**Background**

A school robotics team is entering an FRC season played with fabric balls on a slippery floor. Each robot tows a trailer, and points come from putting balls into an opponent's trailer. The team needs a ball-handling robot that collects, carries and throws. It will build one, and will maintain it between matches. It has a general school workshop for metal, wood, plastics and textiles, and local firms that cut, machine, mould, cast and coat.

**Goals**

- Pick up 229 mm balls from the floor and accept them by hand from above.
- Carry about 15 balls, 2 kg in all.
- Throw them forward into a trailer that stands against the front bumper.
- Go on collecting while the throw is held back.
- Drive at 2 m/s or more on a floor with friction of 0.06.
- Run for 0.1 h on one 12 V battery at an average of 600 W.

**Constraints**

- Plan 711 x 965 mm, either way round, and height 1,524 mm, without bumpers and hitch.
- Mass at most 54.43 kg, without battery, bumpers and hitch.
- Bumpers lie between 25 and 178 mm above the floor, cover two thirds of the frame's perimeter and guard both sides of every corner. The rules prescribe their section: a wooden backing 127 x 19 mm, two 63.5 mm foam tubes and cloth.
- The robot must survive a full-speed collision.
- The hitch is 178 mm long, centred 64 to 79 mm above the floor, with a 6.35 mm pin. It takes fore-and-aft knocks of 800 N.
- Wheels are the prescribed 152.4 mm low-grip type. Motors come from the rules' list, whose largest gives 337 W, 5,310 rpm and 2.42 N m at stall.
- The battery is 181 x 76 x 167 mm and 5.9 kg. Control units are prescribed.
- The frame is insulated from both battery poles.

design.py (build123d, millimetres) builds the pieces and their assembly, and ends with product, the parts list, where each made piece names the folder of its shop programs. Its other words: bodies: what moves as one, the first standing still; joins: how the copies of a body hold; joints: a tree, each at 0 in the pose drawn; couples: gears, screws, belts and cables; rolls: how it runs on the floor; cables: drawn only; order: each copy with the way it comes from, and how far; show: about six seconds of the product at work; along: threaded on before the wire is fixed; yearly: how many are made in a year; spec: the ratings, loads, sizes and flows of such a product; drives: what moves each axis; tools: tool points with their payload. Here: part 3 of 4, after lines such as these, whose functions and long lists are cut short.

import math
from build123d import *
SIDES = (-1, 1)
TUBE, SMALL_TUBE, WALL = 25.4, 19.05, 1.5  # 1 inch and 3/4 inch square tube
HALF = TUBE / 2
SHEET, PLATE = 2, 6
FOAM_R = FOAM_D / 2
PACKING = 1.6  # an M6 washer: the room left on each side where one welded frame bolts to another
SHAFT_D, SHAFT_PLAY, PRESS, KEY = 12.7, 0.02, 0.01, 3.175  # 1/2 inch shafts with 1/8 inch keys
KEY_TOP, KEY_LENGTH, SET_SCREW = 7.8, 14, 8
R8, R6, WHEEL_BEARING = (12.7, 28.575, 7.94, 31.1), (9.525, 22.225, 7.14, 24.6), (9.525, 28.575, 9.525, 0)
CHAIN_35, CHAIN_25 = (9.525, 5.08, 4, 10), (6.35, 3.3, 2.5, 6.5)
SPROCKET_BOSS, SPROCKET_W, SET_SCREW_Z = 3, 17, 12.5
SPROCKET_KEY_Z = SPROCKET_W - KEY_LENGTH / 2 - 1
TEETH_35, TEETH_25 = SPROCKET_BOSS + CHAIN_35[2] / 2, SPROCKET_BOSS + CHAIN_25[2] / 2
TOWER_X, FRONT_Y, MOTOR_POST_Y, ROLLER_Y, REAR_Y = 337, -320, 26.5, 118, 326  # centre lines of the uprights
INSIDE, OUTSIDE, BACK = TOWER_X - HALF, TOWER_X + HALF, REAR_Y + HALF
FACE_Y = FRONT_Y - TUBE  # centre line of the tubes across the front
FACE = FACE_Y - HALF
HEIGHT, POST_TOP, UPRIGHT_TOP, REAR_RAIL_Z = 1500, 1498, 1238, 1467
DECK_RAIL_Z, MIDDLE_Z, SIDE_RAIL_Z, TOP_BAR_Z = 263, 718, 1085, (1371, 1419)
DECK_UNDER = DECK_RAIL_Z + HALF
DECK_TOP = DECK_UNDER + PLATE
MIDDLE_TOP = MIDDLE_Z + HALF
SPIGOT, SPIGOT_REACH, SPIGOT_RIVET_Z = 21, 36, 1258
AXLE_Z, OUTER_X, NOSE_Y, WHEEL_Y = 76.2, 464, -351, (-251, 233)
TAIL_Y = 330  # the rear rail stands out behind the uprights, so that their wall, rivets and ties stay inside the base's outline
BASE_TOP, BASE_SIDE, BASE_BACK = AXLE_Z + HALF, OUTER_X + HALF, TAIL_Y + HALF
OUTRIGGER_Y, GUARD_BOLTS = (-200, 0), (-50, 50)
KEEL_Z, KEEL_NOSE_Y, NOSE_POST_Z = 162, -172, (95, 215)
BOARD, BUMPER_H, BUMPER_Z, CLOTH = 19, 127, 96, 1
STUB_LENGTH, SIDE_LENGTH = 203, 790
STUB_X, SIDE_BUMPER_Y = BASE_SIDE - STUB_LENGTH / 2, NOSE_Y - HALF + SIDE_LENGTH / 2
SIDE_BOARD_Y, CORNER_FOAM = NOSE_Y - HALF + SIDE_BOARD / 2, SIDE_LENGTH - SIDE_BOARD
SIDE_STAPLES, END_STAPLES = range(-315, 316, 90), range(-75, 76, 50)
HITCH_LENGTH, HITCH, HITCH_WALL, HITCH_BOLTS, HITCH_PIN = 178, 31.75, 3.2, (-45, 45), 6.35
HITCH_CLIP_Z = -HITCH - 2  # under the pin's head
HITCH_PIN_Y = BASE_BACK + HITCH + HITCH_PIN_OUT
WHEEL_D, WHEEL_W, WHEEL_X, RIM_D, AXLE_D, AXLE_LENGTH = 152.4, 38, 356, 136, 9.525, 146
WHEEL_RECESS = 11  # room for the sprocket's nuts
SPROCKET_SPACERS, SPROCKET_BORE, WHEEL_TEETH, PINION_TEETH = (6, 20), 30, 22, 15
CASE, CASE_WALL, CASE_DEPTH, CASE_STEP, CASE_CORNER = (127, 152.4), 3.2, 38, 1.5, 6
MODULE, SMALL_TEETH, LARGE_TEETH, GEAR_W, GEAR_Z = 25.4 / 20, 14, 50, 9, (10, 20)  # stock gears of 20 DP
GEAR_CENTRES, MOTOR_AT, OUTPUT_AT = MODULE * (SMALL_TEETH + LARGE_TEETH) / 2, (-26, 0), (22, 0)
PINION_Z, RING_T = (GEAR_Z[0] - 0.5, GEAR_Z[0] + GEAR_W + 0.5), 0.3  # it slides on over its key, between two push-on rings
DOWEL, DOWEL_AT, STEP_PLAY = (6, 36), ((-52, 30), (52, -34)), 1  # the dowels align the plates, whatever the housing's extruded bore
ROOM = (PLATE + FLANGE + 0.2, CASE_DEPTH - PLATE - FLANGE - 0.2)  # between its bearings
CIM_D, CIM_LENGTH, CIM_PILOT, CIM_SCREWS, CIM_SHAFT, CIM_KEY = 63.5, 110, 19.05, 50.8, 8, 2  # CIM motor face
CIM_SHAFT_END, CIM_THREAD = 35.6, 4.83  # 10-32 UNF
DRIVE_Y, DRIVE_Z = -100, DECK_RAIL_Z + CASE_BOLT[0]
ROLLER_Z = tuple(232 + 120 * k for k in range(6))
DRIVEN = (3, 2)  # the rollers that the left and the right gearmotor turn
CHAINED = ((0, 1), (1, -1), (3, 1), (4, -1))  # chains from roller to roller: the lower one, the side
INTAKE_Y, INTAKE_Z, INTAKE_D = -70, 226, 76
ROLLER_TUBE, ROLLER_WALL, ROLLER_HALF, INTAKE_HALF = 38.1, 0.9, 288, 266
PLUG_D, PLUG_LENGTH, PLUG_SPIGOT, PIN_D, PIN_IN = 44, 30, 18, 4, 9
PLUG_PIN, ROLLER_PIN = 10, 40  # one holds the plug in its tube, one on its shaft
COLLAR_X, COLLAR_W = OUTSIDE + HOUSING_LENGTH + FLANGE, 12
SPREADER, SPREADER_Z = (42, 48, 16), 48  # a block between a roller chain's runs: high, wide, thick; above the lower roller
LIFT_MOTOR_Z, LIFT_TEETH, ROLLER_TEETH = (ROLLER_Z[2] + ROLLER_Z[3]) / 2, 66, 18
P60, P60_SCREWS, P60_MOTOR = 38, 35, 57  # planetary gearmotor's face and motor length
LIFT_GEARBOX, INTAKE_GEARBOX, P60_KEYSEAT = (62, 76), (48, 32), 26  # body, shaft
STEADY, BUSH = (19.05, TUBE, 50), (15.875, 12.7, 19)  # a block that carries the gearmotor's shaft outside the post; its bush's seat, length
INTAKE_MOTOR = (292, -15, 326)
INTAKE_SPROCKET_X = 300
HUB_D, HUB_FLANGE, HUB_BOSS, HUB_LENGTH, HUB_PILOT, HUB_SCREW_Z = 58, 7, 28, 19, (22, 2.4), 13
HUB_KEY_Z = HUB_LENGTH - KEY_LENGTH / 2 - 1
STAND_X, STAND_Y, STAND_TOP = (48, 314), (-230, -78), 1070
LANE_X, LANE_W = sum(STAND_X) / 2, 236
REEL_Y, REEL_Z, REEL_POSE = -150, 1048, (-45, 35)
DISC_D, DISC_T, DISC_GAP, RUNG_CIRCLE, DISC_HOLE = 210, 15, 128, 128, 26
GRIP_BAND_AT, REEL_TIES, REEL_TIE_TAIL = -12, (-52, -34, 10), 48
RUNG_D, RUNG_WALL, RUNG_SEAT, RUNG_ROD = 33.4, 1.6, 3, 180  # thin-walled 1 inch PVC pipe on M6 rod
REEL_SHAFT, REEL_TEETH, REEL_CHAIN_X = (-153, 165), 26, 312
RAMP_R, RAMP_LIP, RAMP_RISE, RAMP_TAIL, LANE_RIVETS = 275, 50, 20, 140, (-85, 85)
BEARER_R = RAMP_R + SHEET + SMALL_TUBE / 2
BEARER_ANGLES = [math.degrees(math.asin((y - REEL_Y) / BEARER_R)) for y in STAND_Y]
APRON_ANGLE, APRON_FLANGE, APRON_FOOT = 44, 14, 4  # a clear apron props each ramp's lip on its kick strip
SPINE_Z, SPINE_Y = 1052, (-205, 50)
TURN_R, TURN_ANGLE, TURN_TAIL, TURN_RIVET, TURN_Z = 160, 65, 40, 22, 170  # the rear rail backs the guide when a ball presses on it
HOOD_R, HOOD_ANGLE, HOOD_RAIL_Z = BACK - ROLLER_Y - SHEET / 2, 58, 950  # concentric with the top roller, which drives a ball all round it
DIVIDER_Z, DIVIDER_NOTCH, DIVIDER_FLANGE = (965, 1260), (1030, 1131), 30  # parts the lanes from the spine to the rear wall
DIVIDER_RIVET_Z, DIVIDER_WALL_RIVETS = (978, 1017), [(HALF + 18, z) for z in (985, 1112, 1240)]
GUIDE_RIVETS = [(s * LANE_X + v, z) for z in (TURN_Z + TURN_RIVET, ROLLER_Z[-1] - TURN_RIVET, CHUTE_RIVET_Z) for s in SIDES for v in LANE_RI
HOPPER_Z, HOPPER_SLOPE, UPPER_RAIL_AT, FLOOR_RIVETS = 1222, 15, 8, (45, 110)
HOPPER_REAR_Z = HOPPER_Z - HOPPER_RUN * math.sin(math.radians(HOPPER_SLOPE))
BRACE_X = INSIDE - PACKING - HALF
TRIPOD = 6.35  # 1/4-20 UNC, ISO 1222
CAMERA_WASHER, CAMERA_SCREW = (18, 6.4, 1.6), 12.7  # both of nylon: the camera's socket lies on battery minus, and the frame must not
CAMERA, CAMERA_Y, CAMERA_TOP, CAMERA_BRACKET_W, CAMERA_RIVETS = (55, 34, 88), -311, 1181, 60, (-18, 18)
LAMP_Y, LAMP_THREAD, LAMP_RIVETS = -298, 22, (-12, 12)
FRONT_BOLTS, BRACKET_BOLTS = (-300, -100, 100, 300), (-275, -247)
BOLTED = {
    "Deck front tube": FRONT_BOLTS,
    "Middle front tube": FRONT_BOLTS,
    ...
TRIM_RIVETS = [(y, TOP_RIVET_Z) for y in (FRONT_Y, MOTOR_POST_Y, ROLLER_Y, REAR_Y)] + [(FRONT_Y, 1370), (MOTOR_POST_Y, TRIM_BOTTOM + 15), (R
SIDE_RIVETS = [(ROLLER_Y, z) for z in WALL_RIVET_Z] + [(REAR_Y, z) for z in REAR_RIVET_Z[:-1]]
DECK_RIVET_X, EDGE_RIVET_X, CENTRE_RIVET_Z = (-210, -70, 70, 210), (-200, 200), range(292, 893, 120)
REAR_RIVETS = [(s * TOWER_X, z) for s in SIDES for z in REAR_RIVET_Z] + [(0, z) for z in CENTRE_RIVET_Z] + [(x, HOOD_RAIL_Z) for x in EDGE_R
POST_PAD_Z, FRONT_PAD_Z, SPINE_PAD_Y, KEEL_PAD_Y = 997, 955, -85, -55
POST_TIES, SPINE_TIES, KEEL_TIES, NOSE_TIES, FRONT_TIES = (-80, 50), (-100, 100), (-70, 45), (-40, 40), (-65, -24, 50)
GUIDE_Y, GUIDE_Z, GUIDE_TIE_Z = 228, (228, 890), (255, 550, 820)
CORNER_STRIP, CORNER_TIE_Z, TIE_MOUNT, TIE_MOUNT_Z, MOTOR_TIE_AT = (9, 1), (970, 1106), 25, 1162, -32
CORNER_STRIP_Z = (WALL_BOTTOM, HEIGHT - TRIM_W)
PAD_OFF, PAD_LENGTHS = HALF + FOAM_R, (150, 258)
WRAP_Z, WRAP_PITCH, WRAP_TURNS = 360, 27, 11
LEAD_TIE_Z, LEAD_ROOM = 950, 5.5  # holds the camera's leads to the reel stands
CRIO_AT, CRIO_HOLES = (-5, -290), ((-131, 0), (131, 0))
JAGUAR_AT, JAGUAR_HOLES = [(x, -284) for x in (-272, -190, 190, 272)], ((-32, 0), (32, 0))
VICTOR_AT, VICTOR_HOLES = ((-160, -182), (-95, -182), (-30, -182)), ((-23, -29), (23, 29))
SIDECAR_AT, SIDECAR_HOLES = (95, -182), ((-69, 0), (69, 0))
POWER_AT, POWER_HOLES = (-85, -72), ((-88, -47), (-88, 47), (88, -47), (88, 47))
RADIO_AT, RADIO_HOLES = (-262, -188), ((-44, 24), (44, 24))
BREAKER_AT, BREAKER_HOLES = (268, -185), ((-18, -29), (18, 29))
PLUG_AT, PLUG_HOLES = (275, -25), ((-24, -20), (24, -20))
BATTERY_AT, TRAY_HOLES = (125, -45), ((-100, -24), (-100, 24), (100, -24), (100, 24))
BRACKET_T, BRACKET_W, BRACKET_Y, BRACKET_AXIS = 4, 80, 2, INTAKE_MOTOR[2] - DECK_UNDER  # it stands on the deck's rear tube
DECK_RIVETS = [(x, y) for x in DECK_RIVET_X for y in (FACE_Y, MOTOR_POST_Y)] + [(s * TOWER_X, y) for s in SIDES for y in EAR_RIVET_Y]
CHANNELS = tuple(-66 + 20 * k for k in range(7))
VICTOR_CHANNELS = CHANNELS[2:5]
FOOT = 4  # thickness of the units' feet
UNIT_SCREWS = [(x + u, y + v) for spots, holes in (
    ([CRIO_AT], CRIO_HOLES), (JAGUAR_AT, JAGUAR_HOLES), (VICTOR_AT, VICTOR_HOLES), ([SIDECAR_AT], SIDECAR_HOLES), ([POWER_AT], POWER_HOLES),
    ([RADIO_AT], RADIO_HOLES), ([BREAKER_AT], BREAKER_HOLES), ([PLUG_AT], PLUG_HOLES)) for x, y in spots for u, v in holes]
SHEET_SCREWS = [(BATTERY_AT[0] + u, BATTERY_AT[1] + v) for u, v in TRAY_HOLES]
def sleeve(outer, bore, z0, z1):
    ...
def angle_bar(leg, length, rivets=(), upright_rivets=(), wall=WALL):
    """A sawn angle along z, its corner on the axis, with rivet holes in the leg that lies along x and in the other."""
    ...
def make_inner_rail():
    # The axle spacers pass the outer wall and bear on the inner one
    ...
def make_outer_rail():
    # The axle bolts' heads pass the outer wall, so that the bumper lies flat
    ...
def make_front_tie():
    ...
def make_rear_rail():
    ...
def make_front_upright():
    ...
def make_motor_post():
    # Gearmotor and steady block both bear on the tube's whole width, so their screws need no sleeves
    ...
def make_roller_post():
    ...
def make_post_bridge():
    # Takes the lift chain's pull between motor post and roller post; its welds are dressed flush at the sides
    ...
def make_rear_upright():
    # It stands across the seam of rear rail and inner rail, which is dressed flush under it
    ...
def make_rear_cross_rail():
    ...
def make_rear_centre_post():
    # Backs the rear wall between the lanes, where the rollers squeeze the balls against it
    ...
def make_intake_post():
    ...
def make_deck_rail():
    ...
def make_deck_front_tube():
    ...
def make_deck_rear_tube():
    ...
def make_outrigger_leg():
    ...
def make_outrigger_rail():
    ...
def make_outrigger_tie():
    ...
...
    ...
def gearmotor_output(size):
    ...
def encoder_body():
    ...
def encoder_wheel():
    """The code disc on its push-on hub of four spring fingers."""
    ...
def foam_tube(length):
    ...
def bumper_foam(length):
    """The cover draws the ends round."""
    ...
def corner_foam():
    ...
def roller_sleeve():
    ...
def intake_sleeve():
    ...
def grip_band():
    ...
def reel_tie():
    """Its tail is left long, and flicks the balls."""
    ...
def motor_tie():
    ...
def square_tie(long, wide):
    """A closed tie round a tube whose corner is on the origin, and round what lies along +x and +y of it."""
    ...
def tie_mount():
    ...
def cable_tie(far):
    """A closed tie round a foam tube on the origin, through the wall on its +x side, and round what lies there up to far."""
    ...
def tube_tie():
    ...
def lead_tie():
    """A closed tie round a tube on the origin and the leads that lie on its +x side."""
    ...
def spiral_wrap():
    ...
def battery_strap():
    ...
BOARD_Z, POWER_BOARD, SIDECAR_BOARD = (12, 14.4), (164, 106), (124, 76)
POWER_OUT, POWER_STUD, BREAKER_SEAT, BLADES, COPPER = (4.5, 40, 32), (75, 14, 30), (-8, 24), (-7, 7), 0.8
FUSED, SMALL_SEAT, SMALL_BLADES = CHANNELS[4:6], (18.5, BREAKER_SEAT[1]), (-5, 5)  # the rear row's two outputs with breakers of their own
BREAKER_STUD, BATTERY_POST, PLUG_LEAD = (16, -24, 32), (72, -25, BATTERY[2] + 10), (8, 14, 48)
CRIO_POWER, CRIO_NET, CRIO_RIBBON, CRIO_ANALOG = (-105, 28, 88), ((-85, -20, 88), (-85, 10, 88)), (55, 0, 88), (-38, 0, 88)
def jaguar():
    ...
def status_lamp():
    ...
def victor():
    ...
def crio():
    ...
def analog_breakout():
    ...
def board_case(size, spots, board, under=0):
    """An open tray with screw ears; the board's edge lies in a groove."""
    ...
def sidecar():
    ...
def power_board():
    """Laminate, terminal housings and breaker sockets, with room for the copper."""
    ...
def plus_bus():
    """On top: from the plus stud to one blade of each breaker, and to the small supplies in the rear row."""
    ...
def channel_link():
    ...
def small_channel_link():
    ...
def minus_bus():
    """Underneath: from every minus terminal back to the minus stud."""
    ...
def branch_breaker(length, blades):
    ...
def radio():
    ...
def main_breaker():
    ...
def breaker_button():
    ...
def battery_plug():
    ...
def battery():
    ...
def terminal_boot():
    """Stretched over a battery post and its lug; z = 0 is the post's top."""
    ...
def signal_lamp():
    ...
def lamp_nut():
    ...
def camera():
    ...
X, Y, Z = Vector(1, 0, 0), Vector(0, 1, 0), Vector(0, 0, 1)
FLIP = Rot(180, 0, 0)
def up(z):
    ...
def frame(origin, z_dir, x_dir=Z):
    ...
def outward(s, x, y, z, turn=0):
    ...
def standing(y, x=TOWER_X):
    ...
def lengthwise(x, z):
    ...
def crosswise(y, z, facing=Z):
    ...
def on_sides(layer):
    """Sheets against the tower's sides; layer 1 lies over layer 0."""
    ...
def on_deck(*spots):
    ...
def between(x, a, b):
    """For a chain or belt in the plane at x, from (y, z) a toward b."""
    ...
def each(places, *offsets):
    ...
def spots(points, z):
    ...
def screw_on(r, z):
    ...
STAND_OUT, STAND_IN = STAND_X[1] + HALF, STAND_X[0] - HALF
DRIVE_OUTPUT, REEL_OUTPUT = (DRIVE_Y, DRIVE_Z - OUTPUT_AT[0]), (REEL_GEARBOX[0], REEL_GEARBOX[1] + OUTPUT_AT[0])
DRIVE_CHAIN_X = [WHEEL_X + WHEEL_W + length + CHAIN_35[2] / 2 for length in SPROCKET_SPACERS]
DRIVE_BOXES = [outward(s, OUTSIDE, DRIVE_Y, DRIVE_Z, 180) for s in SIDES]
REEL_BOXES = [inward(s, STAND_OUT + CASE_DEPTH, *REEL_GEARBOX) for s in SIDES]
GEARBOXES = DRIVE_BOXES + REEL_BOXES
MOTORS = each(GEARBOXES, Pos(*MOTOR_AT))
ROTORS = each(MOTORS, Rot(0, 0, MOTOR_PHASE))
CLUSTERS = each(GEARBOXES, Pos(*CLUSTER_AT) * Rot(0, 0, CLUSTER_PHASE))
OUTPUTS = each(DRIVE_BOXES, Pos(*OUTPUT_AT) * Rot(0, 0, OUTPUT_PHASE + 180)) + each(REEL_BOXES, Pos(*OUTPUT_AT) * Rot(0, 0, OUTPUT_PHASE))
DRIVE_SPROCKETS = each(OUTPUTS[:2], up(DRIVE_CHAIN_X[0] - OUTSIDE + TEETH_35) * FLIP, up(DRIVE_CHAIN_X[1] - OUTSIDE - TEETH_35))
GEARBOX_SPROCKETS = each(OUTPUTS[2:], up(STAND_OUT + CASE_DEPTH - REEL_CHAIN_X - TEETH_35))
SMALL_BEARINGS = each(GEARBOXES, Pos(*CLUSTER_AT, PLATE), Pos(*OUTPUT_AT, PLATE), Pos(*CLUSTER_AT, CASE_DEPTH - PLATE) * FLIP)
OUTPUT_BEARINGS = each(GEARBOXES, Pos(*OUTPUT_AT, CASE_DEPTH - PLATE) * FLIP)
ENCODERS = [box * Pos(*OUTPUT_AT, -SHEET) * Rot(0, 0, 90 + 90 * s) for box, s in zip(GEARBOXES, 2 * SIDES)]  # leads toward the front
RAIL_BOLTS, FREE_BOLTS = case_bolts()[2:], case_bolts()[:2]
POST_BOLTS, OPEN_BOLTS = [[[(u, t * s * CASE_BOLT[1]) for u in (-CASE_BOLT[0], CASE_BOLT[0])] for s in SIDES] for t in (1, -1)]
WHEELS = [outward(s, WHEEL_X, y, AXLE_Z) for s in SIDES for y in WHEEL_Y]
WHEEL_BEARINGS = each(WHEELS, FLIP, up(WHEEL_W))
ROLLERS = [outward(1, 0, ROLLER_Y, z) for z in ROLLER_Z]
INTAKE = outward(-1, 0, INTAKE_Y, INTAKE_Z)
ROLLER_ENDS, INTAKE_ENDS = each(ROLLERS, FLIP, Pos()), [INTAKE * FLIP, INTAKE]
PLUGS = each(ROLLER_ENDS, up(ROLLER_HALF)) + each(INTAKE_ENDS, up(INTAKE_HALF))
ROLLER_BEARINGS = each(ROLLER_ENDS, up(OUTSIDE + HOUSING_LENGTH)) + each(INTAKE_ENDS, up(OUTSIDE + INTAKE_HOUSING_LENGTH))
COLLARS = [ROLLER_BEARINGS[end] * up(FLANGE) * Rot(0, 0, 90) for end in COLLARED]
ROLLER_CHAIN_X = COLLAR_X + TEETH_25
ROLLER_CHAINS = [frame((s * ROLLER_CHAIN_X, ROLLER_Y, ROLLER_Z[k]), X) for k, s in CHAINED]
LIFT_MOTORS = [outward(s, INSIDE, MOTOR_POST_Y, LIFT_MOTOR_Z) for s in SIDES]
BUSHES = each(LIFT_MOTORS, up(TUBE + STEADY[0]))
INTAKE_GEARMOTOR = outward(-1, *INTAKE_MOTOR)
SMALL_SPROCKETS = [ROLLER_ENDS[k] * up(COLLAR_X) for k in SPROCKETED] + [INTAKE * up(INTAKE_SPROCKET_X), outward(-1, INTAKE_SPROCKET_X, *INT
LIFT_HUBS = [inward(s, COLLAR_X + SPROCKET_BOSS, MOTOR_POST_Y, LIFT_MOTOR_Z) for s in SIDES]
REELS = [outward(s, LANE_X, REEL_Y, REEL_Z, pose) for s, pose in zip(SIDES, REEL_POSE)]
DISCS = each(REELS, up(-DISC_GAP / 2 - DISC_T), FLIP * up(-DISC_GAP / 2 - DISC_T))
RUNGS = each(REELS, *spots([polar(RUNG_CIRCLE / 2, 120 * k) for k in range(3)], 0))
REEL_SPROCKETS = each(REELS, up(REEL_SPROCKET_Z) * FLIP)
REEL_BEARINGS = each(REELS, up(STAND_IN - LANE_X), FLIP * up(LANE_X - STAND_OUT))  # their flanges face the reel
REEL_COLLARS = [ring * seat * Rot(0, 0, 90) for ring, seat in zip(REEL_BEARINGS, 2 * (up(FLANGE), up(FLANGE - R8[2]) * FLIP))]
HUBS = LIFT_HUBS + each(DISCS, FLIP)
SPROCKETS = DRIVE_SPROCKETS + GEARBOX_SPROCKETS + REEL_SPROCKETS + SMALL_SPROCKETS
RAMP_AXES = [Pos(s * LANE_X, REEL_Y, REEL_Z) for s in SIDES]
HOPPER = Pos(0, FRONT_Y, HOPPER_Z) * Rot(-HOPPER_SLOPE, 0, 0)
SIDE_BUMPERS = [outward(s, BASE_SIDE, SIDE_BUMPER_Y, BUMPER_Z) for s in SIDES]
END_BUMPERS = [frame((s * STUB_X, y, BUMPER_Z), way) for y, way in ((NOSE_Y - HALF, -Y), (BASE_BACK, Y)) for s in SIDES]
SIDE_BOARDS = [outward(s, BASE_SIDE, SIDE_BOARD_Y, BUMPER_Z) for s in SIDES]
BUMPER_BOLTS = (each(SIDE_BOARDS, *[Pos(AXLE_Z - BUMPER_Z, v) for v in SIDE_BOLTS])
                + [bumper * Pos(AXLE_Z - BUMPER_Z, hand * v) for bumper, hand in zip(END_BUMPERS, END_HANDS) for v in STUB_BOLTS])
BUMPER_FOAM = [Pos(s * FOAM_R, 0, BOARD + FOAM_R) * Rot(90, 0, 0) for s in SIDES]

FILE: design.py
FRAME_BOLTS = [outward(s, OUTSIDE + PACKING + TUBE, y, z) for z in (MIDDLE_Z, SIDE_RAIL_Z) for s in SIDES for y in (FRONT_Y, MOTOR_POST_Y)] + [
    outward(s, OUTSIDE, y, z) for s in SIDES for y, z in ((FRONT_Y, HOPPER_Z), (MOTOR_POST_Y, HOPPER_REAR_Z))]
PLATE_BOLTS = [outward(s, x, y, REEL_Z) for s in SIDES for x in (STAND_X[0] + HALF, STAND_OUT + PLATE + WASHER[5][2]) for y in STAND_Y]
APRONS = [Pos(s * LANE_X, FACE + WALL, MIDDLE_TOP) * Rot(0, 0, 90) for s in SIDES]

# Foam guides: each frame's x points at what the foam is tied to
LIFT_GUIDES = [frame((s * (OUTSIDE - FOAM_R), GUIDE_Y, 0), Z, s * X) for s in SIDES] + [frame((0, REAR_Y - PAD_OFF, 0), Z, Y)]
POST_PADS = [frame((s * TOWER_X, MOTOR_POST_Y + PAD_OFF, POST_PAD_Z), Z, -Y) for s in SIDES]
SPINE_PAD, KEEL_PAD = frame((0, SPINE_PAD_Y, SPINE_Z + PAD_OFF), Y, -Z), frame((0, KEEL_PAD_Y, KEEL_Z - PAD_OFF), Y, Z)
SHORT_PADS = [frame((0, KEEL_NOSE_Y - PAD_OFF, sum(NOSE_POST_Z) / 2), Z, Y), frame((-TOWER_X, FRONT_Y + PAD_OFF, FRONT_PAD_Z), Z, -Y)]

PLACES = {
    "Inner rail": lengthwise(TOWER_X, AXLE_Z),
    "Outer rail": lengthwise(OUTER_X, AXLE_Z),
    "Front tie": [frame((s * STUB_X, NOSE_Y, AXLE_Z), s * X, -Y) for s in SIDES],
    "Rear rail": [crosswise(TAIL_Y, AXLE_Z, Y)],
    "Front upright": standing(FRONT_Y),
    "Motor post": standing(MOTOR_POST_Y),
    "Roller post": standing(ROLLER_Y),
    "Post bridge": [frame((s * TOWER_X, 0, LIFT_MOTOR_Z), Y, -Z) for s in SIDES],
    "Rear upright": [Pos(s * TOWER_X, REAR_Y) * Rot(0, 0, 45 - 45 * s) for s in SIDES],
    "Rear cross rail": [crosswise(REAR_Y, HOOD_RAIL_Z, Y), crosswise(REAR_Y, REAR_RAIL_Z)],
    "Rear centre post": [Pos(0, REAR_Y) * Rot(0, 0, 90)],
    "Intake post": standing(INTAKE_Y),
    "Deck rail": lengthwise(TOWER_X, DECK_RAIL_Z),
    "Deck front tube": [frame((0, FACE_Y, DECK_RAIL_Z), -X, -Y)],
    "Deck rear tube": [crosswise(MOTOR_POST_Y, DECK_RAIL_Z)],
    "Outrigger leg": [frame((s * OUTER_X, y, 0), Z, -s * X) for s in SIDES for y in OUTRIGGER_Y],
    "Outrigger rail": [frame((s * OUTER_X, 0, DECK_RAIL_Z), Y) for s in SIDES],
    "Outrigger tie": [frame((0, OUTRIGGER_Y[0], DECK_RAIL_Z), s * X, -Z) for s in SIDES],
    "Keel hanger": [Pos(0, MOTOR_POST_Y)],
    "Keel": [frame((0, 0, KEEL_Z), Y)],
    "Nose post": [Pos(0, KEEL_NOSE_Y)],
    "Deck": [up(DECK_UNDER)],
    "Deck rivet": on_deck(*DECK_RIVETS),

    "Wheel hub": WHEELS,
    "Wheel tread": WHEELS,
    "Wheel bearing outer": WHEEL_BEARINGS,
    "Wheel bearing inner": WHEEL_BEARINGS,
    "Inner axle spacer": WHEELS,
    "Centre axle spacer": WHEELS,
    "Outer axle spacer": WHEELS,
    "Front sprocket spacer": each(WHEELS[::2], up(WHEEL_W)),
    "Rear sprocket spacer": each(WHEELS[1::2], up(WHEEL_W)),
    "Wheel sprocket": [wheel * up(WHEEL_W + length) for wheel, length in zip(WHEELS, 2 * SPROCKET_SPACERS)],
    "Front wheel screw": each(WHEELS[::2], *spots(bolt_circle(), WHEEL_W + SPROCKET_SPACERS[0] + CHAIN_35[2])),
    "Rear wheel screw": each(WHEELS[1::2], *spots(bolt_circle(), WHEEL_W + SPROCKET_SPACERS[1] + CHAIN_35[2])),
    "Wheel nut": each(each(WHEELS, *spots(bolt_circle(), WHEEL_RECESS)), FLIP),
    "Axle bolt": each(WHEELS, up(OUTER_X - HALF + WALL - WHEEL_X)),
    "Axle nut": each(WHEELS, up(INSIDE - WHEEL_X) * FLIP),

    "Gearbox motor plate": GEARBOXES,
    "Gearbox housing": GEARBOXES,
    "Gearbox output plate": each(GEARBOXES, up(CASE_DEPTH) * FLIP),
    "Small bearing outer": SMALL_BEARINGS,
    "Small bearing inner": SMALL_BEARINGS,
    "Output bearing outer": OUTPUT_BEARINGS,
    "Output bearing inner": OUTPUT_BEARINGS,
    "CIM motor stator": MOTORS,
    "CIM motor end cap": MOTORS,
    "CIM motor rotor": ROTORS,
    "Motor screw": each(MOTORS, *[Pos(0, s * CIM_SCREWS / 2, PLATE) for s in SIDES]),
    "Motor key": each(ROTORS, up(GEAR_Z[0] + GEAR_W / 2)),
    "Motor pinion": ROTORS,
    "Pinion ring": each(ROTORS, up(PINION_Z[0] - RING_T), up(PINION_Z[1])),
    "Gearbox dowel": each(GEARBOXES, *spots(DOWEL_AT, (CASE_DEPTH - DOWEL[1]) / 2)),
    "Cluster shaft": CLUSTERS,
    "Cluster gear": CLUSTERS,
    "Cluster pinion": CLUSTERS,
    "Gearbox shaft": OUTPUTS[:2],
    "Reel gearbox shaft": OUTPUTS[2:],
    "Output gear": OUTPUTS,
    "Gear key": each(OUTPUTS, up(ROOM[1] - 4)),
    "Encoder plate": each(GEARBOXES, Pos(*OUTPUT_AT, -SHEET)),
    "Encoder plate screw": each(GEARBOXES, *each(spots(encoder_screws(), -SHEET), FLIP)),
    "Encoder body": ENCODERS,
    "Encoder wheel": each(OUTPUTS, up(-SHEET)),
    "Case bolt": each(DRIVE_BOXES, *spots(FREE_BOLTS, CASE_DEPTH)) + [box * spot for box, pair in zip(REEL_BOXES, OPEN_BOLTS) for spot in spots(pair, CASE_DEPTH)],
    "Case nut": each(DRIVE_BOXES, *each(spots(FREE_BOLTS, 0), FLIP)) + [box * spot * FLIP for box, pair in zip(REEL_BOXES, OPEN_BOLTS) for spot in spots(pair, 0)],
    "Gearbox mount bolt": each(DRIVE_BOXES, *each(spots(RAIL_BOLTS, -TUBE), FLIP)) + [box * spot for box, pair in zip(REEL_BOXES, POST_BOLTS) for spot in spots(pair, CASE_DEPTH + TUBE)],
    "Gearbox mount nut": each(DRIVE_BOXES, *spots(RAIL_BOLTS, CASE_DEPTH)) + [box * spot * FLIP for box, pair in zip(REEL_BOXES, POST_BOLTS) for spot in spots(pair, 0)],
    "Drive sprocket": DRIVE_SPROCKETS,
    "Gearbox sprocket": GEARBOX_SPROCKETS,
    "Reel sprocket": REEL_SPROCKETS,
    "Roller sprocket": SMALL_SPROCKETS,
    "Sprocket key": each(SPROCKETS, up(SPROCKET_KEY_Z)),
    "Sprocket set screw": each(SPROCKETS, screw_on(KEY_TOP, SET_SCREW_Z)),
    "Front chain": [between(s * DRIVE_CHAIN_X[0], DRIVE_OUTPUT, (WHEEL_Y[0], AXLE_Z)) for s in SIDES],
    "Rear chain": [between(s * DRIVE_CHAIN_X[1], DRIVE_OUTPUT, (WHEEL_Y[1], AXLE_Z)) for s in SIDES],
    "Drive guard": standing(DRIVE_Y, 0),
    "Guard screw": [Pos(s * OUTER_X, DRIVE_Y + v, DECK_UNDER + SHEET) for s in SIDES for v in GUARD_BOLTS],
    "Guard nut": [Pos(s * OUTER_X, DRIVE_Y + v, DECK_RAIL_Z - HALF) * FLIP for s in SIDES for v in GUARD_BOLTS],

    "Roller tube": ROLLERS,
    "Roller sleeve": ROLLERS,
    "Intake tube": [INTAKE],
    "Intake sleeve": [INTAKE],
    "Roller plug": PLUGS,
    "Plug pin": each(PLUGS, frame((0, 0, -PIN_IN), X)),
    "Roller pin": each(PLUGS[1::2], frame((0, 0, PLUG_LENGTH / 2), X)),
    "Roller shaft": ROLLERS,
    "Intake shaft": [INTAKE],
    "Bearing housing": each(ROLLER_ENDS, up(OUTSIDE)),
    "Intake bearing housing": each(INTAKE_ENDS, up(OUTSIDE)),
    "Roller bearing outer": ROLLER_BEARINGS,
    "Roller bearing inner": ROLLER_BEARINGS,
    "Roller collar": COLLARS[:-1],
    "Top roller collar": COLLARS[-1:],
    "Reel collar": REEL_COLLARS,
    "Collar set screw": each(COLLARS + REEL_COLLARS, screw_on((SHAFT_D - SHAFT_PLAY) / 2, COLLAR_W / 2)),
    "Roller chain": ROLLER_CHAINS,
    "Chain spreader": each(ROLLER_CHAINS, Pos(SPREADER_Z, 0)),
    "Spreader tether": [frame((s * INSIDE, ROLLER_Y - HALF, ROLLER_Z[k] + SPREADER_Z), s * Z, s * X) for k, s in CHAINED],
    "Lift gearmotor case": LIFT_MOTORS,
    "Lift gearmotor can": each(LIFT_MOTORS, up(-LIFT_GEARBOX[0])),
    "Lift gearmotor output": LIFT_MOTORS,
    "Steady block": each(standing(MOTOR_POST_Y, OUTSIDE + STEADY[0] / 2), up(LIFT_MOTOR_Z)),
    "Steady bush": BUSHES,
    "Lift motor screw": each(BUSHES, *[Pos(s * P60_SCREWS / 2, 0) for s in SIDES]),
    "Hub": HUBS,
    "Hub key": each(HUBS, up(HUB_KEY_Z)),
    "Hub set screw": each(HUBS, screw_on(KEY_TOP, HUB_SCREW_Z)),
    "Lift sprocket": each(LIFT_HUBS, FLIP),
    "Lift sprocket screw with thread lock": each(each(LIFT_HUBS, FLIP), *spots(bolt_circle(), CHAIN_25[2])),
    "Lift chain": [between(s * ROLLER_CHAIN_X, (MOTOR_POST_Y, LIFT_MOTOR_Z), (ROLLER_Y, ROLLER_Z[k])) for s, k in zip(SIDES, DRIVEN)],
    "Intake motor bracket": [Pos(-INTAKE_MOTOR[0], BRACKET_Y, DECK_UNDER) * Rot(0, 0, 180)],
    "Bracket screw": [Pos(x, MOTOR_POST_Y, DECK_UNDER + BRACKET_T) for x in BRACKET_BOLTS],
    "Bracket nut": [Pos(x, MOTOR_POST_Y, DECK_RAIL_Z - HALF) * FLIP for x in BRACKET_BOLTS],
    "Intake gearmotor case": [INTAKE_GEARMOTOR],
    "Intake gearmotor can": [INTAKE_GEARMOTOR * up(-INTAKE_GEARBOX[0])],
    "Intake gearmotor output": [INTAKE_GEARMOTOR],
    "Intake motor screw": [INTAKE_GEARMOTOR * Pos(s * P60_SCREWS / 2, 0, BRACKET_T) for s in SIDES],
    "Intake chain": [between(-INTAKE_SPROCKET_X - TEETH_25, INTAKE_MOTOR[1:], (INTAKE_Y, INTAKE_Z))],

    "Controller": on_deck(CRIO_AT),
    "Analog breakout board": [on_deck(CRIO_AT)[0] * Pos(CRIO_ANALOG)],
    "Jaguar speed controller": on_deck(*JAGUAR_AT),
    "Jaguar lamp": each(on_deck(*JAGUAR_AT), Pos(0, -27, FOOT + 40)),
    "Victor speed controller": on_deck(*VICTOR_AT),
    "Digital sidecar board": on_deck(SIDECAR_AT),
    "Digital sidecar case": on_deck(SIDECAR_AT),
    "Power distribution board": on_deck(POWER_AT),
    "Power distribution case": on_deck(POWER_AT),
    "Plus bus": on_deck(POWER_AT),
    "Minus bus": on_deck(POWER_AT),
    "Channel link": each(on_deck(POWER_AT), *[Pos(x, 0) for x in CHANNELS]),
    "Branch breaker": each(on_deck(POWER_AT), *[Pos(x, *BREAKER_SEAT) for x in CHANNELS if x not in VICTOR_CHANNELS]),
    "Victor branch breaker": each(on_deck(POWER_AT), *[Pos(x, *BREAKER_SEAT) for x in VICTOR_CHANNELS]),
    "Small channel link": each(on_deck(POWER_AT), *[Pos(x, 0) for x in FUSED]),
    "Small branch breaker": each(on_deck(POWER_AT), *[Pos(x, *SMALL_SEAT) for x in FUSED]),
    "Wireless bridge": on_deck(RADIO_AT),
    "Main breaker": on_deck(BREAKER_AT),
    "Main breaker stop button": on_deck(BREAKER_AT),
    "Battery plug": on_deck(PLUG_AT),
    "Battery tray": each(on_deck(BATTERY_AT), Rot(0, 0, 90)),
    "Battery": each(on_deck(BATTERY_AT), up(SHEET)),
    "Terminal boot": each(on_deck(BATTERY_AT), *[Pos(s * BATTERY_POST[0], BATTERY_POST[1], SHEET + BATTERY_POST[2]) for s in SIDES]),
    "Battery strap": each(on_deck(BATTERY_AT), up(SHEET)),

    "Deck screw": spots(UNIT_SCREWS, DECK_TOP + FOOT) + spots(SHEET_SCREWS, DECK_TOP + SHEET),
    "Deck nut": each(spots(UNIT_SCREWS + SHEET_SCREWS, DECK_UNDER), FLIP),

    "Middle front tube": [frame((0, FACE_Y, MIDDLE_Z), -X, -Y)],
    "Middle side tube": lengthwise(OUTSIDE + PACKING + HALF, MIDDLE_Z),
    "Middle cross tube": [crosswise(y, MIDDLE_Z, -Z) for y in STAND_Y],
    "Stand post": [Pos(s * x, y) * Rot(0, 0, 90 - 90 * s) for s in SIDES for x in STAND_X for y in STAND_Y if (x, y) != (STAND_X[1], STAND_Y[1])],
    "Gearbox post": standing(STAND_Y[1], STAND_X[1]),
    "Ramp bearer": each(RAMP_AXES, *[Rot(a, 0, 0) * crosswise(0, -BEARER_R) for a in BEARER_ANGLES]),
    "Spine post": [Pos(0, STAND_Y[1])],
    "Spine": [frame((0, 0, SPINE_Z), Y)],
    "Side rail": lengthwise(OUTSIDE + PACKING + HALF, SIDE_RAIL_Z),
    "Frame bolt": FRAME_BOLTS,
    "Frame packing washer": each(FRAME_BOLTS, up(-TUBE - PACKING)),
    "Frame nut": each(FRAME_BOLTS, up(-2 * TUBE - PACKING) * FLIP),
    "Kick strip": [frame((s * LANE_X, FACE, MIDDLE_TOP), X, Y) for s in SIDES],
    "Strip rivet": [Pos(s * LANE_X + v, FACE_Y, MIDDLE_TOP + WALL) for s in SIDES for v in LANE_RIVETS] + [Pos(x, REAR_Y, REAR_RAIL_Z + HALF + WALL) for x in EDGE_RIVET_X],
    "Lamp plate": [up(MIDDLE_TOP)],
    "Lamp plate rivet": [Pos(x, FACE_Y, MIDDLE_TOP + SHEET) for x in LAMP_RIVETS],
    "Signal lamp": [Pos(0, LAMP_Y, MIDDLE_TOP + SHEET)],
    "Signal lamp nut": [Pos(0, LAMP_Y, MIDDLE_TOP) * FLIP],
    "Ramp": each(RAMP_AXES, Rot(RAMP_RISE, 0, 0) * Rot(0, 0, -90) * up(-RAMP_R - SHEET)),
    "Ramp rivet": each(RAMP_AXES, *[Rot(a, 0, 0) * Pos(v, 0, -RAMP_R) for a in BEARER_ANGLES for v in LANE_RIVETS]),
    "Ramp apron": APRONS,
    "Apron foot rivet": each(APRONS, *[frame((-WALL, v, HALF), -X) for v in LANE_RIVETS]),
    "Ramp lip rivet": each(RAMP_AXES, *[Rot(-APRON_ANGLE, 0, 0) * Pos(v, 0, -RAMP_R) for v in LANE_RIVETS]),
    "Bearing plate": [frame((s * x, REEL_Y, REEL_Z), -s * t * X, Y) for s in SIDES for x, t in zip((STAND_IN - PLATE, STAND_OUT + PLATE), SIDES)],
    "Bearing plate bolt": PLATE_BOLTS,
    "Bearing plate washer": [outward(s, x, y, REEL_Z) for s in SIDES for x in (STAND_IN - PLATE - WASHER[5][2], STAND_OUT + PLATE) for y in STAND_Y],
    "Bearing plate nut": each(PLATE_BOLTS, up(-TUBE - PLATE - WASHER[5][2]) * FLIP),
    "Reel bearing outer": REEL_BEARINGS,
    "Reel bearing inner": REEL_BEARINGS,
    "Reel shaft": REELS,
    "Reel spacer": REELS,
    "Reel disc": DISCS,
    "Disc screw": each(DISCS, *spots(bolt_circle(3, 60), DISC_T + WASHER[5][2])),
    "Disc washer": each(DISCS, *spots(bolt_circle(3, 60), DISC_T)),
    "Rung": RUNGS,
    "Rung rod": each(RUNGS, up(RUNG_ROD / 2)),
    "Rung washer": each(RUNGS, up(DISC_GAP / 2 + DISC_T), FLIP * up(DISC_GAP / 2 + DISC_T)),
    "Rung nut": each(each(RUNGS, Pos(), FLIP), up(DISC_GAP / 2 + DISC_T + WASHER[6][2])),
    "Grip band": [REELS[1] * up(GRIP_BAND_AT)],
    "Reel tie": each(REELS, *[up(z) * Rot(0, 0, 120 * k) for k, z in enumerate(REEL_TIES)]),
    "Motor tie": each(MOTORS[2:], up(MOTOR_TIE_AT)),
    "Reel chain": [between(s * REEL_CHAIN_X, REEL_OUTPUT, (REEL_Y, REEL_Z)) for s in SIDES],

    "Hopper brace": [HOPPER * frame((s * BRACE_X, 0, 0), Y, -X) for s in SIDES],
    "Upper rail": [HOPPER * crosswise(UPPER_RAIL_AT, TUBE, -Y)],
    "Hopper floor": [HOPPER * up(HALF) * Rot(0, 0, 90)],
    "Floor rivet": [HOPPER * Pos(s * BRACE_X, v, HALF + SHEET) for s in SIDES for v in FLOOR_RIVETS],
    "Camera bracket": [Pos(0, CAMERA_Y, CAMERA_TOP) * Rot(0, 0, 90)],
    "Camera rivet": [HOPPER * frame((x, UPPER_RAIL_AT - HALF - SHEET, TUBE), -Y) for x in CAMERA_RIVETS],
    "Camera": [Pos(0, CAMERA_Y, CAMERA_TOP - CAMERA_WASHER[2])],
    "Camera washer": [Pos(0, CAMERA_Y, CAMERA_TOP)],
    "Camera screw": [Pos(0, CAMERA_Y, CAMERA_TOP + SHEET)],
    "Top spigot": standing(FRONT_Y, OUTSIDE - WALL - SPIGOT / 2),
    "Top post": standing(FRONT_Y),
    "Top bar": [crosswise(FRONT_Y, z, Y) for z in TOP_BAR_Z],
    "Rear edge strip": [frame((0, REAR_Y + SMALL_TUBE / 2, REAR_RAIL_Z + HALF), -X, -Y)],
    "Side wall": on_sides(0),
    "Hopper wall": on_sides(0),
    "Top trim": on_sides(1),
    "Side wall rivet": [outward(s, OUTSIDE + SHEET, y, z) for s in SIDES for y, z in SIDE_RIVETS],
    "Trim rivet": [outward(s, OUTSIDE + 2 * SHEET, y, z) for s in SIDES for y, z in TRIM_RIVETS],
    "Spigot rivet": [outward(s, OUTSIDE + 2 * SHEET, FRONT_Y, SPIGOT_RIVET_Z) for s in SIDES],
    "Rear wall": [frame((0, BACK + SHEET, 0), -Y, X)],
    "Rear wall rivet": [frame((x, BACK + SHEET, z), Y) for x, z in REAR_RIVETS],
    "Turn guide": [frame((s * LANE_X, BACK, TURN_Z), -Y, -Z) for s in SIDES],
    "Hood": [frame((s * LANE_X, BACK, ROLLER_Z[-1]), -Y) for s in SIDES],
    "Lane divider": [frame((HALF, 0, sum(DIVIDER_Z) / 2), X, Y)],
    "Divider rivet": [outward(1, HALF + SHEET, STAND_Y[1], z) for z in DIVIDER_RIVET_Z],
    "Corner strip": [Pos(s * (OUTSIDE + SHEET + CORNER_STRIP[1]), BACK + SHEET + CORNER_STRIP[1], sum(CORNER_STRIP_Z) / 2) * Rot(0, 0, 225 - 45 * s) for s in SIDES],
    "Corner tie": [frame((s * INSIDE, REAR_Y - HALF, z), s * Z, s * X) for s in SIDES for z in CORNER_TIE_Z],
    "Tie mount": [frame((s * TOWER_X, FRONT_Y - HALF, TIE_MOUNT_Z), -Y) for s in SIDES],
    "Turn guide rivet": [frame((x, BACK + SHEET, z), Y) for x, z in GUIDE_RIVETS],
    "Front wall": [frame((0, FACE, 0), -Y, X)],
    "Low front rail": [frame((0, FACE - SHEET, 0), -Y, X)],
    "Front wall screw": [frame((x, FACE - SHEET, MIDDLE_Z), -Y) for x in FRONT_BOLTS],
    "Low rail screw": [frame((x, FACE - 2 * SHEET, DECK_RAIL_Z), -Y) for x in FRONT_BOLTS],
    "Front wall nut": [frame((x, FACE + TUBE, z), Y) for z in (MIDDLE_Z, DECK_RAIL_Z) for x in FRONT_BOLTS],

    "Lift guide foam": each(LIFT_GUIDES, up(sum(GUIDE_Z) / 2)),
    "Long foam pad": POST_PADS + [SPINE_PAD, KEEL_PAD],
    "Short foam pad": SHORT_PADS,
    "Wall tie": each(LIFT_GUIDES[:2], *map(up, GUIDE_TIE_Z)),
    "Post tie": each(LIFT_GUIDES[2:], *map(up, GUIDE_TIE_Z)),
    "Lead tie": [frame((s * STAND_X[0], STAND_Y[0], LEAD_TIE_Z), Z, -Y) for s in SIDES],
    "Pad tie": [pad * up(z) for pads, ties in ((POST_PADS, POST_TIES), ([SPINE_PAD], SPINE_TIES), ([KEEL_PAD], KEEL_TIES), (SHORT_PADS[:1], NOSE_TIES)) for pad in pads for z in ties],
    "White pad tie": each(SHORT_PADS[1:], *map(up, FRONT_TIES)),
    "Spiral wrap": [Pos(s * TOWER_X, FRONT_Y, WRAP_Z) for s in SIDES],

    "Hitch spacer": [crosswise(BASE_BACK + HITCH / 2, AXLE_Z, Y)],
    "Hitch channel": [crosswise(BASE_BACK + HITCH, AXLE_Z, -Z)],
    "Hitch bolt": [frame((x, BASE_BACK + HITCH + HITCH_WALL, AXLE_Z), Y) for x in HITCH_BOLTS],
    "Hitch nut": [frame((x, TAIL_Y - HALF, AXLE_Z), -Y) for x in HITCH_BOLTS],
    "Hitch pin": [Pos(0, HITCH_PIN_Y, AXLE_Z + HITCH / 2)],
    "Hitch pin clip": [Pos(0, HITCH_PIN_Y, AXLE_Z + HITCH / 2 + HITCH_CLIP_Z)],
    "Side bumper board": SIDE_BOARDS,
    "Corner foam": [outward(s, BASE_SIDE, BASE_BACK + CORNER_FOAM / 2, BUMPER_Z) for s in SIDES],
    "Side bumper foam": each(SIDE_BUMPERS, *BUMPER_FOAM),
    "Side bumper cover": SIDE_BUMPERS,
    "End bumper board": END_BUMPERS[::3],
    "Mirrored end bumper board": END_BUMPERS[1:3],
    "End bumper foam": each(END_BUMPERS, *BUMPER_FOAM),
    "End bumper cover": END_BUMPERS,
    "Staple": [bumper * frame((s * (BUMPER_H + CLOTH) / 2, v, BOARD / 2), s * X) for bumpers, row in ((SIDE_BOARDS, SIDE_STAPLES), (END_BUMPERS, END_STAPLES))
               for bumper in bumpers for s in SIDES for v in row],
    "Tee nut": each(BUMPER_BOLTS, up(BOARD)),
    "Bumper bolt": each(BUMPER_BOLTS, up(-TUBE) * FLIP),
}
SLEEVED = [(name, tube * frame((0, 0, z), X)) for name, stations in BOLTED.items() for tube in PLACES[name] for z in stations]
PLACES["Crush sleeve"] = [place for _, place in SLEEVED]


def placed(name, piece):
    return [place * piece for place in PLACES[name]]


if __name__ == "__main__":
    assembly = Compound(children=[
        *placed("Inner rail", make_inner_rail()),  # Inner rail
        *placed("Outer rail", make_outer_rail()),  # Outer rail
        *placed("Front tie", make_front_tie()),  # Front tie
        *placed("Rear rail", make_rear_rail()),  # Rear rail
        *placed("Front upright", make_front_upright()),  # Front upright
        *placed("Motor post", make_motor_post()),  # Motor post
        *placed("Roller post", make_roller_post()),  # Roller post
        *placed("Post bridge", make_post_bridge()),  # Post bridge
        *placed("Rear upright", make_rear_upright()),  # Rear upright
        *placed("Rear cross rail", make_rear_cross_rail()),  # Rear cross rail
        *placed("Rear centre post", make_rear_centre_post()),  # Rear centre post
        *placed("Intake post", make_intake_post()),  # Intake post
        *placed("Deck rail", make_deck_rail()),  # Deck rail
        *placed("Deck front tube", make_deck_front_tube()),  # Deck front tube
        *placed("Deck rear tube", make_deck_rear_tube()),  # Deck rear tube
        *placed("Outrigger leg", make_outrigger_leg()),  # Outrigger leg
        *placed("Outrigger rail", make_outrigger_rail()),  # Outrigger rail
        *placed("Outrigger tie", make_outrigger_tie()),  # Outrigger tie
        *placed("Keel hanger", make_keel_hanger()),  # Keel hanger
        *placed("Keel", make_keel()),  # Keel
        *placed("Nose post", make_nose_post()),  # Nose post
        *placed("Crush sleeve", make_crush_sleeve()),  # Crush sleeve
        *placed("Deck", make_deck()),  # Deck
        *placed("Deck rivet", blind_rivet(PLATE + WALL)),  # Deck rivet
        *placed("Wheel hub", wheel_hub()),  # Wheel hub
        *placed("Wheel tread", wheel_tread()),  # Wheel tread
        *placed("Wheel bearing outer", outer_ring(WHEEL_BEARING)),  # Wheel bearing outer
        *placed("Wheel bearing inner", inner_ring(WHEEL_BEARING)),  # Wheel bearing inner
        *placed("Inner axle spacer", make_inner_axle_spacer()),  # Inner axle spacer
        *placed("Centre axle spacer", make_centre_axle_spacer()),  # Centre axle spacer
        *placed("Outer axle spacer", make_outer_axle_spacer()),  # Outer axle spacer
        *placed("Front sprocket spacer", make_front_sprocket_spacer()),  # Front sprocket spacer
        *placed("Rear sprocket spacer", make_rear_sprocket_spacer()),  # Rear sprocket spacer
        *placed("Wheel sprocket", make_wheel_sprocket()),  # Wheel sprocket
        *placed("Front wheel screw", cap_screw(5, 45)),  # Front wheel screw
        *placed("Rear wheel screw", cap_screw(5, 60)),  # Rear wheel screw
        *placed("Wheel nut", lock_nut(5)),  # Wheel nut
        *placed("Axle bolt", cap_screw(AXLE_D, AXLE_LENGTH)),  # Axle bolt
        *placed("Axle nut", lock_nut(AXLE_D)),  # Axle nut
        *placed("Gearbox motor plate", make_gearbox_motor_plate()),  # Gearbox motor plate
        *placed("Gearbox housing", make_gearbox_housing()),  # Gearbox housing
        *placed("Gearbox output plate", make_gearbox_output_plate()),  # Gearbox output plate
        *placed("Small bearing outer", outer_ring(R6)),  # Small bearing outer
        *placed("Small bearing inner", inner_ring(R6)),  # Small bearing inner
        *placed("Output bearing outer", outer_ring(R8)),  # Output bearing outer
        *placed("Output bearing inner", inner_ring(R8)),  # Output bearing inner
        *placed("CIM motor stator", cim_stator()),  # CIM motor stator
        *placed("CIM motor end cap", cim_end_cap()),  # CIM motor end cap
        *placed("CIM motor rotor", cim_rotor()),  # CIM motor rotor
        *placed("Motor screw", button_screw(CIM_THREAD, 12.7)),  # Motor screw
        *placed("Motor key", square_key(10, CIM_KEY, CIM_SHAFT / 2 - 1.1)),  # Motor key
        *placed("Motor pinion", motor_pinion()),  # Motor pinion
        *placed("Pinion ring", push_on_ring()),  # Pinion ring
        *placed("Gearbox dowel", dowel()),  # Gearbox dowel
        *placed("Cluster shaft", make_cluster_shaft()),  # Cluster shaft
        *placed("Cluster gear", cluster_gear()),  # Cluster gear
        *placed("Cluster pinion", cluster_pinion()),  # Cluster pinion
        *placed("Gearbox shaft", make_gearbox_shaft()),  # Gearbox shaft
        *placed("Reel gearbox shaft", make_reel_gearbox_shaft()),  # Reel gearbox shaft
        *placed("Output gear", output_gear()),  # Output gear
        *placed("Gear key", square_key(8)),  # Gear key
        *placed("Encoder plate", make_encoder_plate()),  # Encoder plate
        *placed("Encoder plate screw", button_screw(3, 8)),  # Encoder plate screw
        *placed("Encoder body", encoder_body()),  # Encoder body
        *placed("Encoder wheel", encoder_wheel()),  # Encoder wheel
        *placed("Case bolt", cap_screw(5, 45)),  # Case bolt
        *placed("Case nut", lock_nut(5)),  # Case nut
        *placed("Gearbox mount bolt", cap_screw(5, 70)),  # Gearbox mount bolt
        *placed("Gearbox mount nut", lock_nut(5)),  # Gearbox mount nut
        *placed("Drive sprocket", hub_sprocket(CHAIN_35, PINION_TEETH)),  # Drive sprocket
        *placed("Gearbox sprocket", hub_sprocket(CHAIN_35, REEL_TEETH)),  # Gearbox sprocket
        *placed("Reel sprocket", hub_sprocket(CHAIN_35, PINION_TEETH)),  # Reel sprocket
        *placed("Roller sprocket", hub_sprocket(CHAIN_25, ROLLER_TEETH)),  # Roller sprocket
        *placed("Sprocket key", square_key(KEY_LENGTH)),  # Sprocket key
        *placed("Sprocket set screw", set_screw()),  # Sprocket set screw
        *placed("Front chain", roller_chain(CHAIN_35, (PINION_TEETH, WHEEL_TEETH), math.dist(DRIVE_OUTPUT, (WHEEL_Y[0], AXLE_Z)))),  # Front chain
        *placed("Rear chain", roller_chain(CHAIN_35, (PINION_TEETH, WHEEL_TEETH), math.dist(DRIVE_OUTPUT, (WHEEL_Y[1], AXLE_Z)))),  # Rear chain
        *placed("Drive guard", make_drive_guard()),  # Drive guard
        *placed("Guard screw", button_screw(5, 35)),  # Guard screw
        *placed("Guard nut", lock_nut(5)),  # Guard nut
        *placed("Roller tube", make_roller_tube()),  # Roller tube
        *placed("Roller sleeve", roller_sleeve()),  # Roller sleeve
        *placed("Intake tube", make_intake_tube()),  # Intake tube
        *placed("Intake sleeve", intake_sleeve()),  # Intake sleeve
        *placed("Roller plug", make_roller_plug()),  # Roller plug
        *placed("Plug pin", spring_pin(ROLLER_TUBE / 2 - PLUG_PIN, ROLLER_TUBE / 2)),  # Plug pin
        *placed("Roller pin", spring_pin(-ROLLER_PIN / 2, ROLLER_PIN / 2)),  # Roller pin
        *placed("Roller shaft", make_roller_shaft()),  # Roller shaft
        *placed("Intake shaft", make_intake_shaft()),  # Intake shaft
        *placed("Bearing housing", make_bearing_housing()),  # Bearing housing
        *placed("Intake bearing housing", make_intake_bearing_housing()),  # Intake bearing housing
        *placed("Roller bearing outer", outer_ring(R8)),  # Roller bearing outer
        *placed("Roller bearing inner", inner_ring(R8)),  # Roller bearing inner
        *placed("Roller collar", shaft_collar()),  # Roller collar
        *placed("Top roller collar", shaft_collar()),  # Top roller collar
        *placed("Reel collar", shaft_collar()),  # Reel collar
        *placed("Collar set screw", set_screw()),  # Collar set screw
        *placed("Roller chain", roller_chain(CHAIN_25, (ROLLER_TEETH, ROLLER_TEETH), ROLLER_Z[1] - ROLLER_Z[0], SPREADER_Z)),  # Roller chain
        *placed("Chain spreader", make_chain_spreader()),  # Chain spreader
        *placed("Spreader tether", square_tie(ROLLER_CHAIN_X + SPREADER[2] / 2 - INSIDE, TUBE)),  # Spreader tether
        *placed("Lift gearmotor case", gearmotor_case(LIFT_GEARBOX)),  # Lift gearmotor case
        *placed("Lift gearmotor can", gearmotor_can()),  # Lift gearmotor can
        *placed("Lift gearmotor output", gearmotor_output(LIFT_GEARBOX)),  # Lift gearmotor output
        *placed("Steady block", make_steady_block()),  # Steady block
        *placed("Steady bush", flanged_bush()),  # Steady bush
        *placed("Lift motor screw", cap_screw(5, 55)),  # Lift motor screw
        *placed("Hub", make_hub()),  # Hub
        *placed("Hub key", square_key(KEY_LENGTH)),  # Hub key
        *placed("Hub set screw", set_screw()),  # Hub set screw
        *placed("Lift sprocket", make_lift_sprocket()),  # Lift sprocket
        *placed("Lift sprocket screw with thread lock", button_screw(5, 10)),  # Lift sprocket screw with thread lock
        *placed("Lift chain", roller_chain(CHAIN_25, (LIFT_TEETH, ROLLER_TEETH), math.dist((MOTOR_POST_Y, LIFT_MOTOR_Z), (ROLLER_Y, ROLLER_Z[3])))),  # Lift chain
        *placed("Intake motor bracket", make_intake_motor_bracket()),  # Intake motor bracket
        *placed("Bracket screw", button_screw(5, 40)),  # Bracket screw
        *placed("Bracket nut", lock_nut(5)),  # Bracket nut
        *placed("Intake gearmotor case", gearmotor_case(INTAKE_GEARBOX)),  # Intake gearmotor case
        *placed("Intake gearmotor can", gearmotor_can()),  # Intake gearmotor can
        *placed("Intake gearmotor output", gearmotor_output(INTAKE_GEARBOX)),  # Intake gearmotor output
        *placed("Intake motor screw", button_screw(5, 12)),  # Intake motor screw
        *placed("Intake chain", roller_chain(CHAIN_25, (ROLLER_TEETH, ROLLER_TEETH), math.dist(INTAKE_MOTOR[1:], (INTAKE_Y, INTAKE_Z)))),  # Intake chain
        *placed("Controller", crio()),  # Controller
        *placed("Analog breakout board", analog_breakout()),  # Analog breakout board
        *placed("Jaguar speed controller", jaguar()),  # Jaguar speed controller
        *placed("Jaguar lamp", status_lamp()),  # Jaguar lamp
        *placed("Victor speed controller", victor()),  # Victor speed controller
        *placed("Digital sidecar board", sidecar()),  # Digital sidecar board
        *placed("Digital sidecar case", board_case((150, 80), SIDECAR_HOLES, SIDECAR_BOARD)),  # Digital sidecar case
        *placed("Power distribution board", power_board()),  # Power distribution board
        *placed("Power distribution case", board_case((190, 110), POWER_HOLES, POWER_BOARD, COPPER)),  # Power distribution case
        *placed("Plus bus", plus_bus()),  # Plus bus
        *placed("Minus bus", minus_bus()),  # Minus bus
        *placed("Channel link", channel_link()),  # Channel link
        *placed("Branch breaker", branch_breaker(30, BLADES)),  # Branch breaker
        *placed("Victor branch breaker", branch_breaker(30, BLADES)),  # Victor branch breaker
        *placed("Small channel link", small_channel_link()),  # Small channel link
        *placed("Small branch breaker", branch_breaker(20, SMALL_BLADES)),  # Small branch breaker
        *placed("Wireless bridge", radio()),  # Wireless bridge
        *placed("Main breaker", main_breaker()),  # Main breaker
        *placed("Main breaker stop button", breaker_button()),  # Main breaker stop button
        *placed("Battery plug", battery_plug()),  # Battery plug
        *placed("Battery tray", make_battery_tray()),  # Battery tray
        *placed("Battery", battery()),  # Battery
        *placed("Terminal boot", terminal_boot()),  # Terminal boot
        *placed("Battery strap", battery_strap()),  # Battery strap
        *placed("Deck screw", cap_screw(4, 16)),  # Deck screw
        *placed("Deck nut", lock_nut(4)),  # Deck nut
        *placed("Middle front tube", make_middle_front_tube()),  # Middle front tube
        *placed("Middle side tube", make_middle_side_tube()),  # Middle side tube
        *placed("Middle cross tube", make_middle_cross_tube()),  # Middle cross tube
        *placed("Stand post", make_stand_post()),  # Stand post
        *placed("Gearbox post", make_gearbox_post()),  # Gearbox post
        *placed("Ramp bearer", make_ramp_bearer()),  # Ramp bearer
        *placed("Spine post", make_spine_post()),  # Spine post
        *placed("Spine", make_spine()),  # Spine
        *placed("Side rail", make_side_rail()),  # Side rail
        *placed("Frame bolt", cap_screw(6, 65)),  # Frame bolt
        *placed("Frame packing washer", washer(6)),  # Frame packing washer
        *placed("Frame nut", lock_nut(6)),  # Frame nut
        *placed("Kick strip", make_kick_strip()),  # Kick strip
        *placed("Strip rivet", blind_rivet(2 * WALL)),  # Strip rivet
        *placed("Lamp plate", make_lamp_plate()),  # Lamp plate
        *placed("Lamp plate rivet", blind_rivet(SHEET + WALL)),  # Lamp plate rivet
        *placed("Signal lamp", signal_lamp()),  # Signal lamp
        *placed("Signal lamp nut", lamp_nut()),  # Signal lamp nut
        *placed("Ramp", make_ramp()),  # Ramp
        *placed("Ramp rivet", blind_rivet(SHEET + WALL)),  # Ramp rivet
        *placed("Ramp apron", make_ramp_apron()),  # Ramp apron
        *placed("Apron foot rivet", blind_rivet(SHEET + WALL)),  # Apron foot rivet
        *placed("Ramp lip rivet", blind_rivet(2 * SHEET)),  # Ramp lip rivet
        *placed("Bearing plate", make_bearing_plate()),  # Bearing plate
        *placed("Bearing plate bolt", cap_screw(5, 40)),  # Bearing plate bolt
        *placed("Bearing plate washer", washer(5)),  # Bearing plate washer
        *placed("Bearing plate nut", lock_nut(5)),  # Bearing plate nut
        *placed("Reel bearing outer", outer_ring(R8)),  # Reel bearing outer
        *placed("Reel bearing inner", inner_ring(R8)),  # Reel bearing inner
        *placed("Reel shaft", make_reel_shaft()),  # Reel shaft
        *placed("Reel spacer", make_reel_spacer()),  # Reel spacer
        *placed("Reel disc", make_reel_disc()),  # Reel disc
        *placed("Disc screw", cap_screw(5, 25)),  # Disc screw
        *placed("Disc washer", washer(5)),  # Disc washer
        *placed("Rung", make_rung()),  # Rung
        *placed("Rung rod", threaded_rod(RUNG_ROD)),  # Rung rod
        *placed("Rung washer", washer(6)),  # Rung washer
        *placed("Rung nut", lock_nut(6)),  # Rung nut
        *placed("Grip band", grip_band()),  # Grip band
        *placed("Reel tie", reel_tie()),  # Reel tie
        *placed("Motor tie", motor_tie()),  # Motor tie
        *placed("Reel chain", roller_chain(CHAIN_35, (REEL_TEETH, PINION_TEETH), math.dist(REEL_OUTPUT, (REEL_Y, REEL_Z)))),  # Reel chain
        *placed("Hopper brace", make_hopper_brace()),  # Hopper brace
        *placed("Upper rail", make_upper_rail()),  # Upper rail
        *placed("Hopper floor", make_hopper_floor()),  # Hopper floor
        *placed("Floor rivet", blind_rivet(SHEET + WALL)),  # Floor rivet
        *placed("Camera bracket", make_camera_bracket()),  # Camera bracket
        *placed("Camera rivet", blind_rivet(SHEET + WALL)),  # Camera rivet
        *placed("Camera", camera()),  # Camera
        *placed("Camera washer", sleeve(*CAMERA_WASHER[:2], -CAMERA_WASHER[2], 0)),  # Camera washer
        *placed("Camera screw", button_screw(TRIPOD, CAMERA_SCREW)),  # Camera screw
        *placed("Top spigot", make_top_spigot()),  # Top spigot
        *placed("Top post", make_top_post()),  # Top post
        *placed("Top bar", make_top_bar()),  # Top bar
        *placed("Rear edge strip", make_rear_edge_strip()),  # Rear edge strip
        *placed("Side wall", make_side_wall()),  # Side wall
        *placed("Hopper wall", make_hopper_wall()),  # Hopper wall
        *placed("Top trim", make_top_trim()),  # Top trim
        *placed("Side wall rivet", blind_rivet(SHEET + WALL)),  # Side wall rivet
        *placed("Trim rivet", blind_rivet(2 * SHEET + WALL)),  # Trim rivet
        *placed("Spigot rivet", blind_rivet(2 * SHEET + 2 * WALL)),  # Spigot rivet
        *placed("Rear wall", make_rear_wall()),  # Rear wall
        *placed("Rear wall rivet", blind_rivet(SHEET + WALL)),  # Rear wall rivet
        *placed("Turn guide", make_turn_guide()),  # Turn guide
        *placed("Hood", make_hood()),  # Hood
        *placed("Lane divider", make_lane_divider()),  # Lane divider
        *placed("Divider rivet", blind_rivet(SHEET + WALL)),  # Divider rivet
        *placed("Corner strip", angle_bar(CORNER_STRIP[0], CORNER_STRIP_Z[1] - CORNER_STRIP_Z[0], wall=CORNER_STRIP[1])),  # Corner strip
        *placed("Corner tie", square_tie(TUBE + SHEET + CORNER_STRIP[1], TUBE + SHEET + CORNER_STRIP[1])),  # Corner tie
        *placed("Tie mount", tie_mount()),  # Tie mount
        *placed("Turn guide rivet", blind_rivet(2 * SHEET)),  # Turn guide rivet
        *placed("Front wall", make_front_wall()),  # Front wall
        *placed("Low front rail", make_low_front_rail()),  # Low front rail
        *placed("Front wall screw", button_screw(5, 35)),  # Front wall screw
        *placed("Low rail screw", button_screw(5, 40)),  # Low rail screw
        *placed("Front wall nut", lock_nut(5)),  # Front wall nut
        *placed("Lift guide foam", foam_tube(GUIDE_Z[1] - GUIDE_Z[0])),  # Lift guide foam
        *placed("Long foam pad", foam_tube(PAD_LENGTHS[1])),  # Long foam pad
        *placed("Short foam pad", foam_tube(PAD_LENGTHS[0])),  # Short foam pad
        *placed("Wall tie", cable_tie(FOAM_R + SHEET)),  # Wall tie
        *placed("Post tie", cable_tie(FOAM_R + TUBE + SHEET)),  # Post tie
        *placed("Lead tie", lead_tie()),  # Lead tie
        *placed("Pad tie", tube_tie()),  # Pad tie
        *placed("White pad tie", tube_tie()),  # White pad tie
        *placed("Spiral wrap", spiral_wrap()),  # Spiral wrap
        *placed("Hitch spacer", make_hitch_spacer()),  # Hitch spacer
        *placed("Hitch channel", make_hitch_channel()),  # Hitch channel
        *placed("Hitch bolt", cap_screw(6, 70)),  # Hitch bolt
        *placed("Hitch nut", lock_nut(6)),  # Hitch nut
        *placed("Hitch pin", hitch_pin()),  # Hitch pin
        *placed("Hitch pin clip", r_clip()),  # Hitch pin clip
        *placed("Side bumper board", make_side_bumper_board()),  # Side bumper board
        *placed("Corner foam", corner_foam()),  # Corner foam
        *placed("Side bumper foam", bumper_foam(SIDE_LENGTH)),  # Side bumper foam
        *placed("Side bumper cover", make_side_bumper_cover()),  # Side bumper cover

        *placed("End bumper board", make_end_bumper_board()),  # End bumper board
        *placed("Mirrored end bumper board", make_mirrored_end_bumper_board()),  # Mirrored end bumper board
        *placed("End bumper foam", bumper_foam(STUB_LENGTH)),  # End bumper foam
        *placed("End bumper cover", make_end_bumper_cover()),  # End bumper cover
        *placed("Staple", staple()),  # Staple
        *placed("Tee nut", tee_nut()),  # Tee nut
        *placed("Bumper bolt", wing_screw(40)),  # Bumper bolt
    ])


# ---------------------------------------------------------------- Pieces

EXTRUDED, MACHINED, BENT, HARD = "aluminium 6063-T6", "aluminium 6061-T6", "aluminium 5052-H32", "aluminium 7075-T6"
CLEAR, ACETAL, GEAR_STEEL = "PC", "acetal (POM)", "case-hardening steel 16MnCr5"
BARE, BLUE, BLACK, STEEL, DARK_STEEL = "aluminium", "#a4cde0 paint", "#1c1c1c paint", "steel", "blackened steel"
BLACK_PLASTIC, WHITE_PLASTIC, FOAM_BLUE, CLOTH_BLACK = "black plastic", "#f0eee4 plastic", "#4a74c0 foam", "#1a1a1a fabric"
CIM = "CIM brushed DC motor 12 V 337 W, 5310 rpm, 2.42 N m stall"
LIFT_GEARMOTOR = "planetary gearmotor 64:1, brushed 550 motor 12 V 185 W, 15600 rpm"
INTAKE_MOTOR_UNIT = "planetary gearmotor 16:1, brushed 550 motor 12 V 185 W, 15600 rpm"
ROVER_WHEEL, ENCODER = "FRC Rover wheel 152.4 x 38", "optical encoder E4P 5 V, 250 counts, adhesive base"
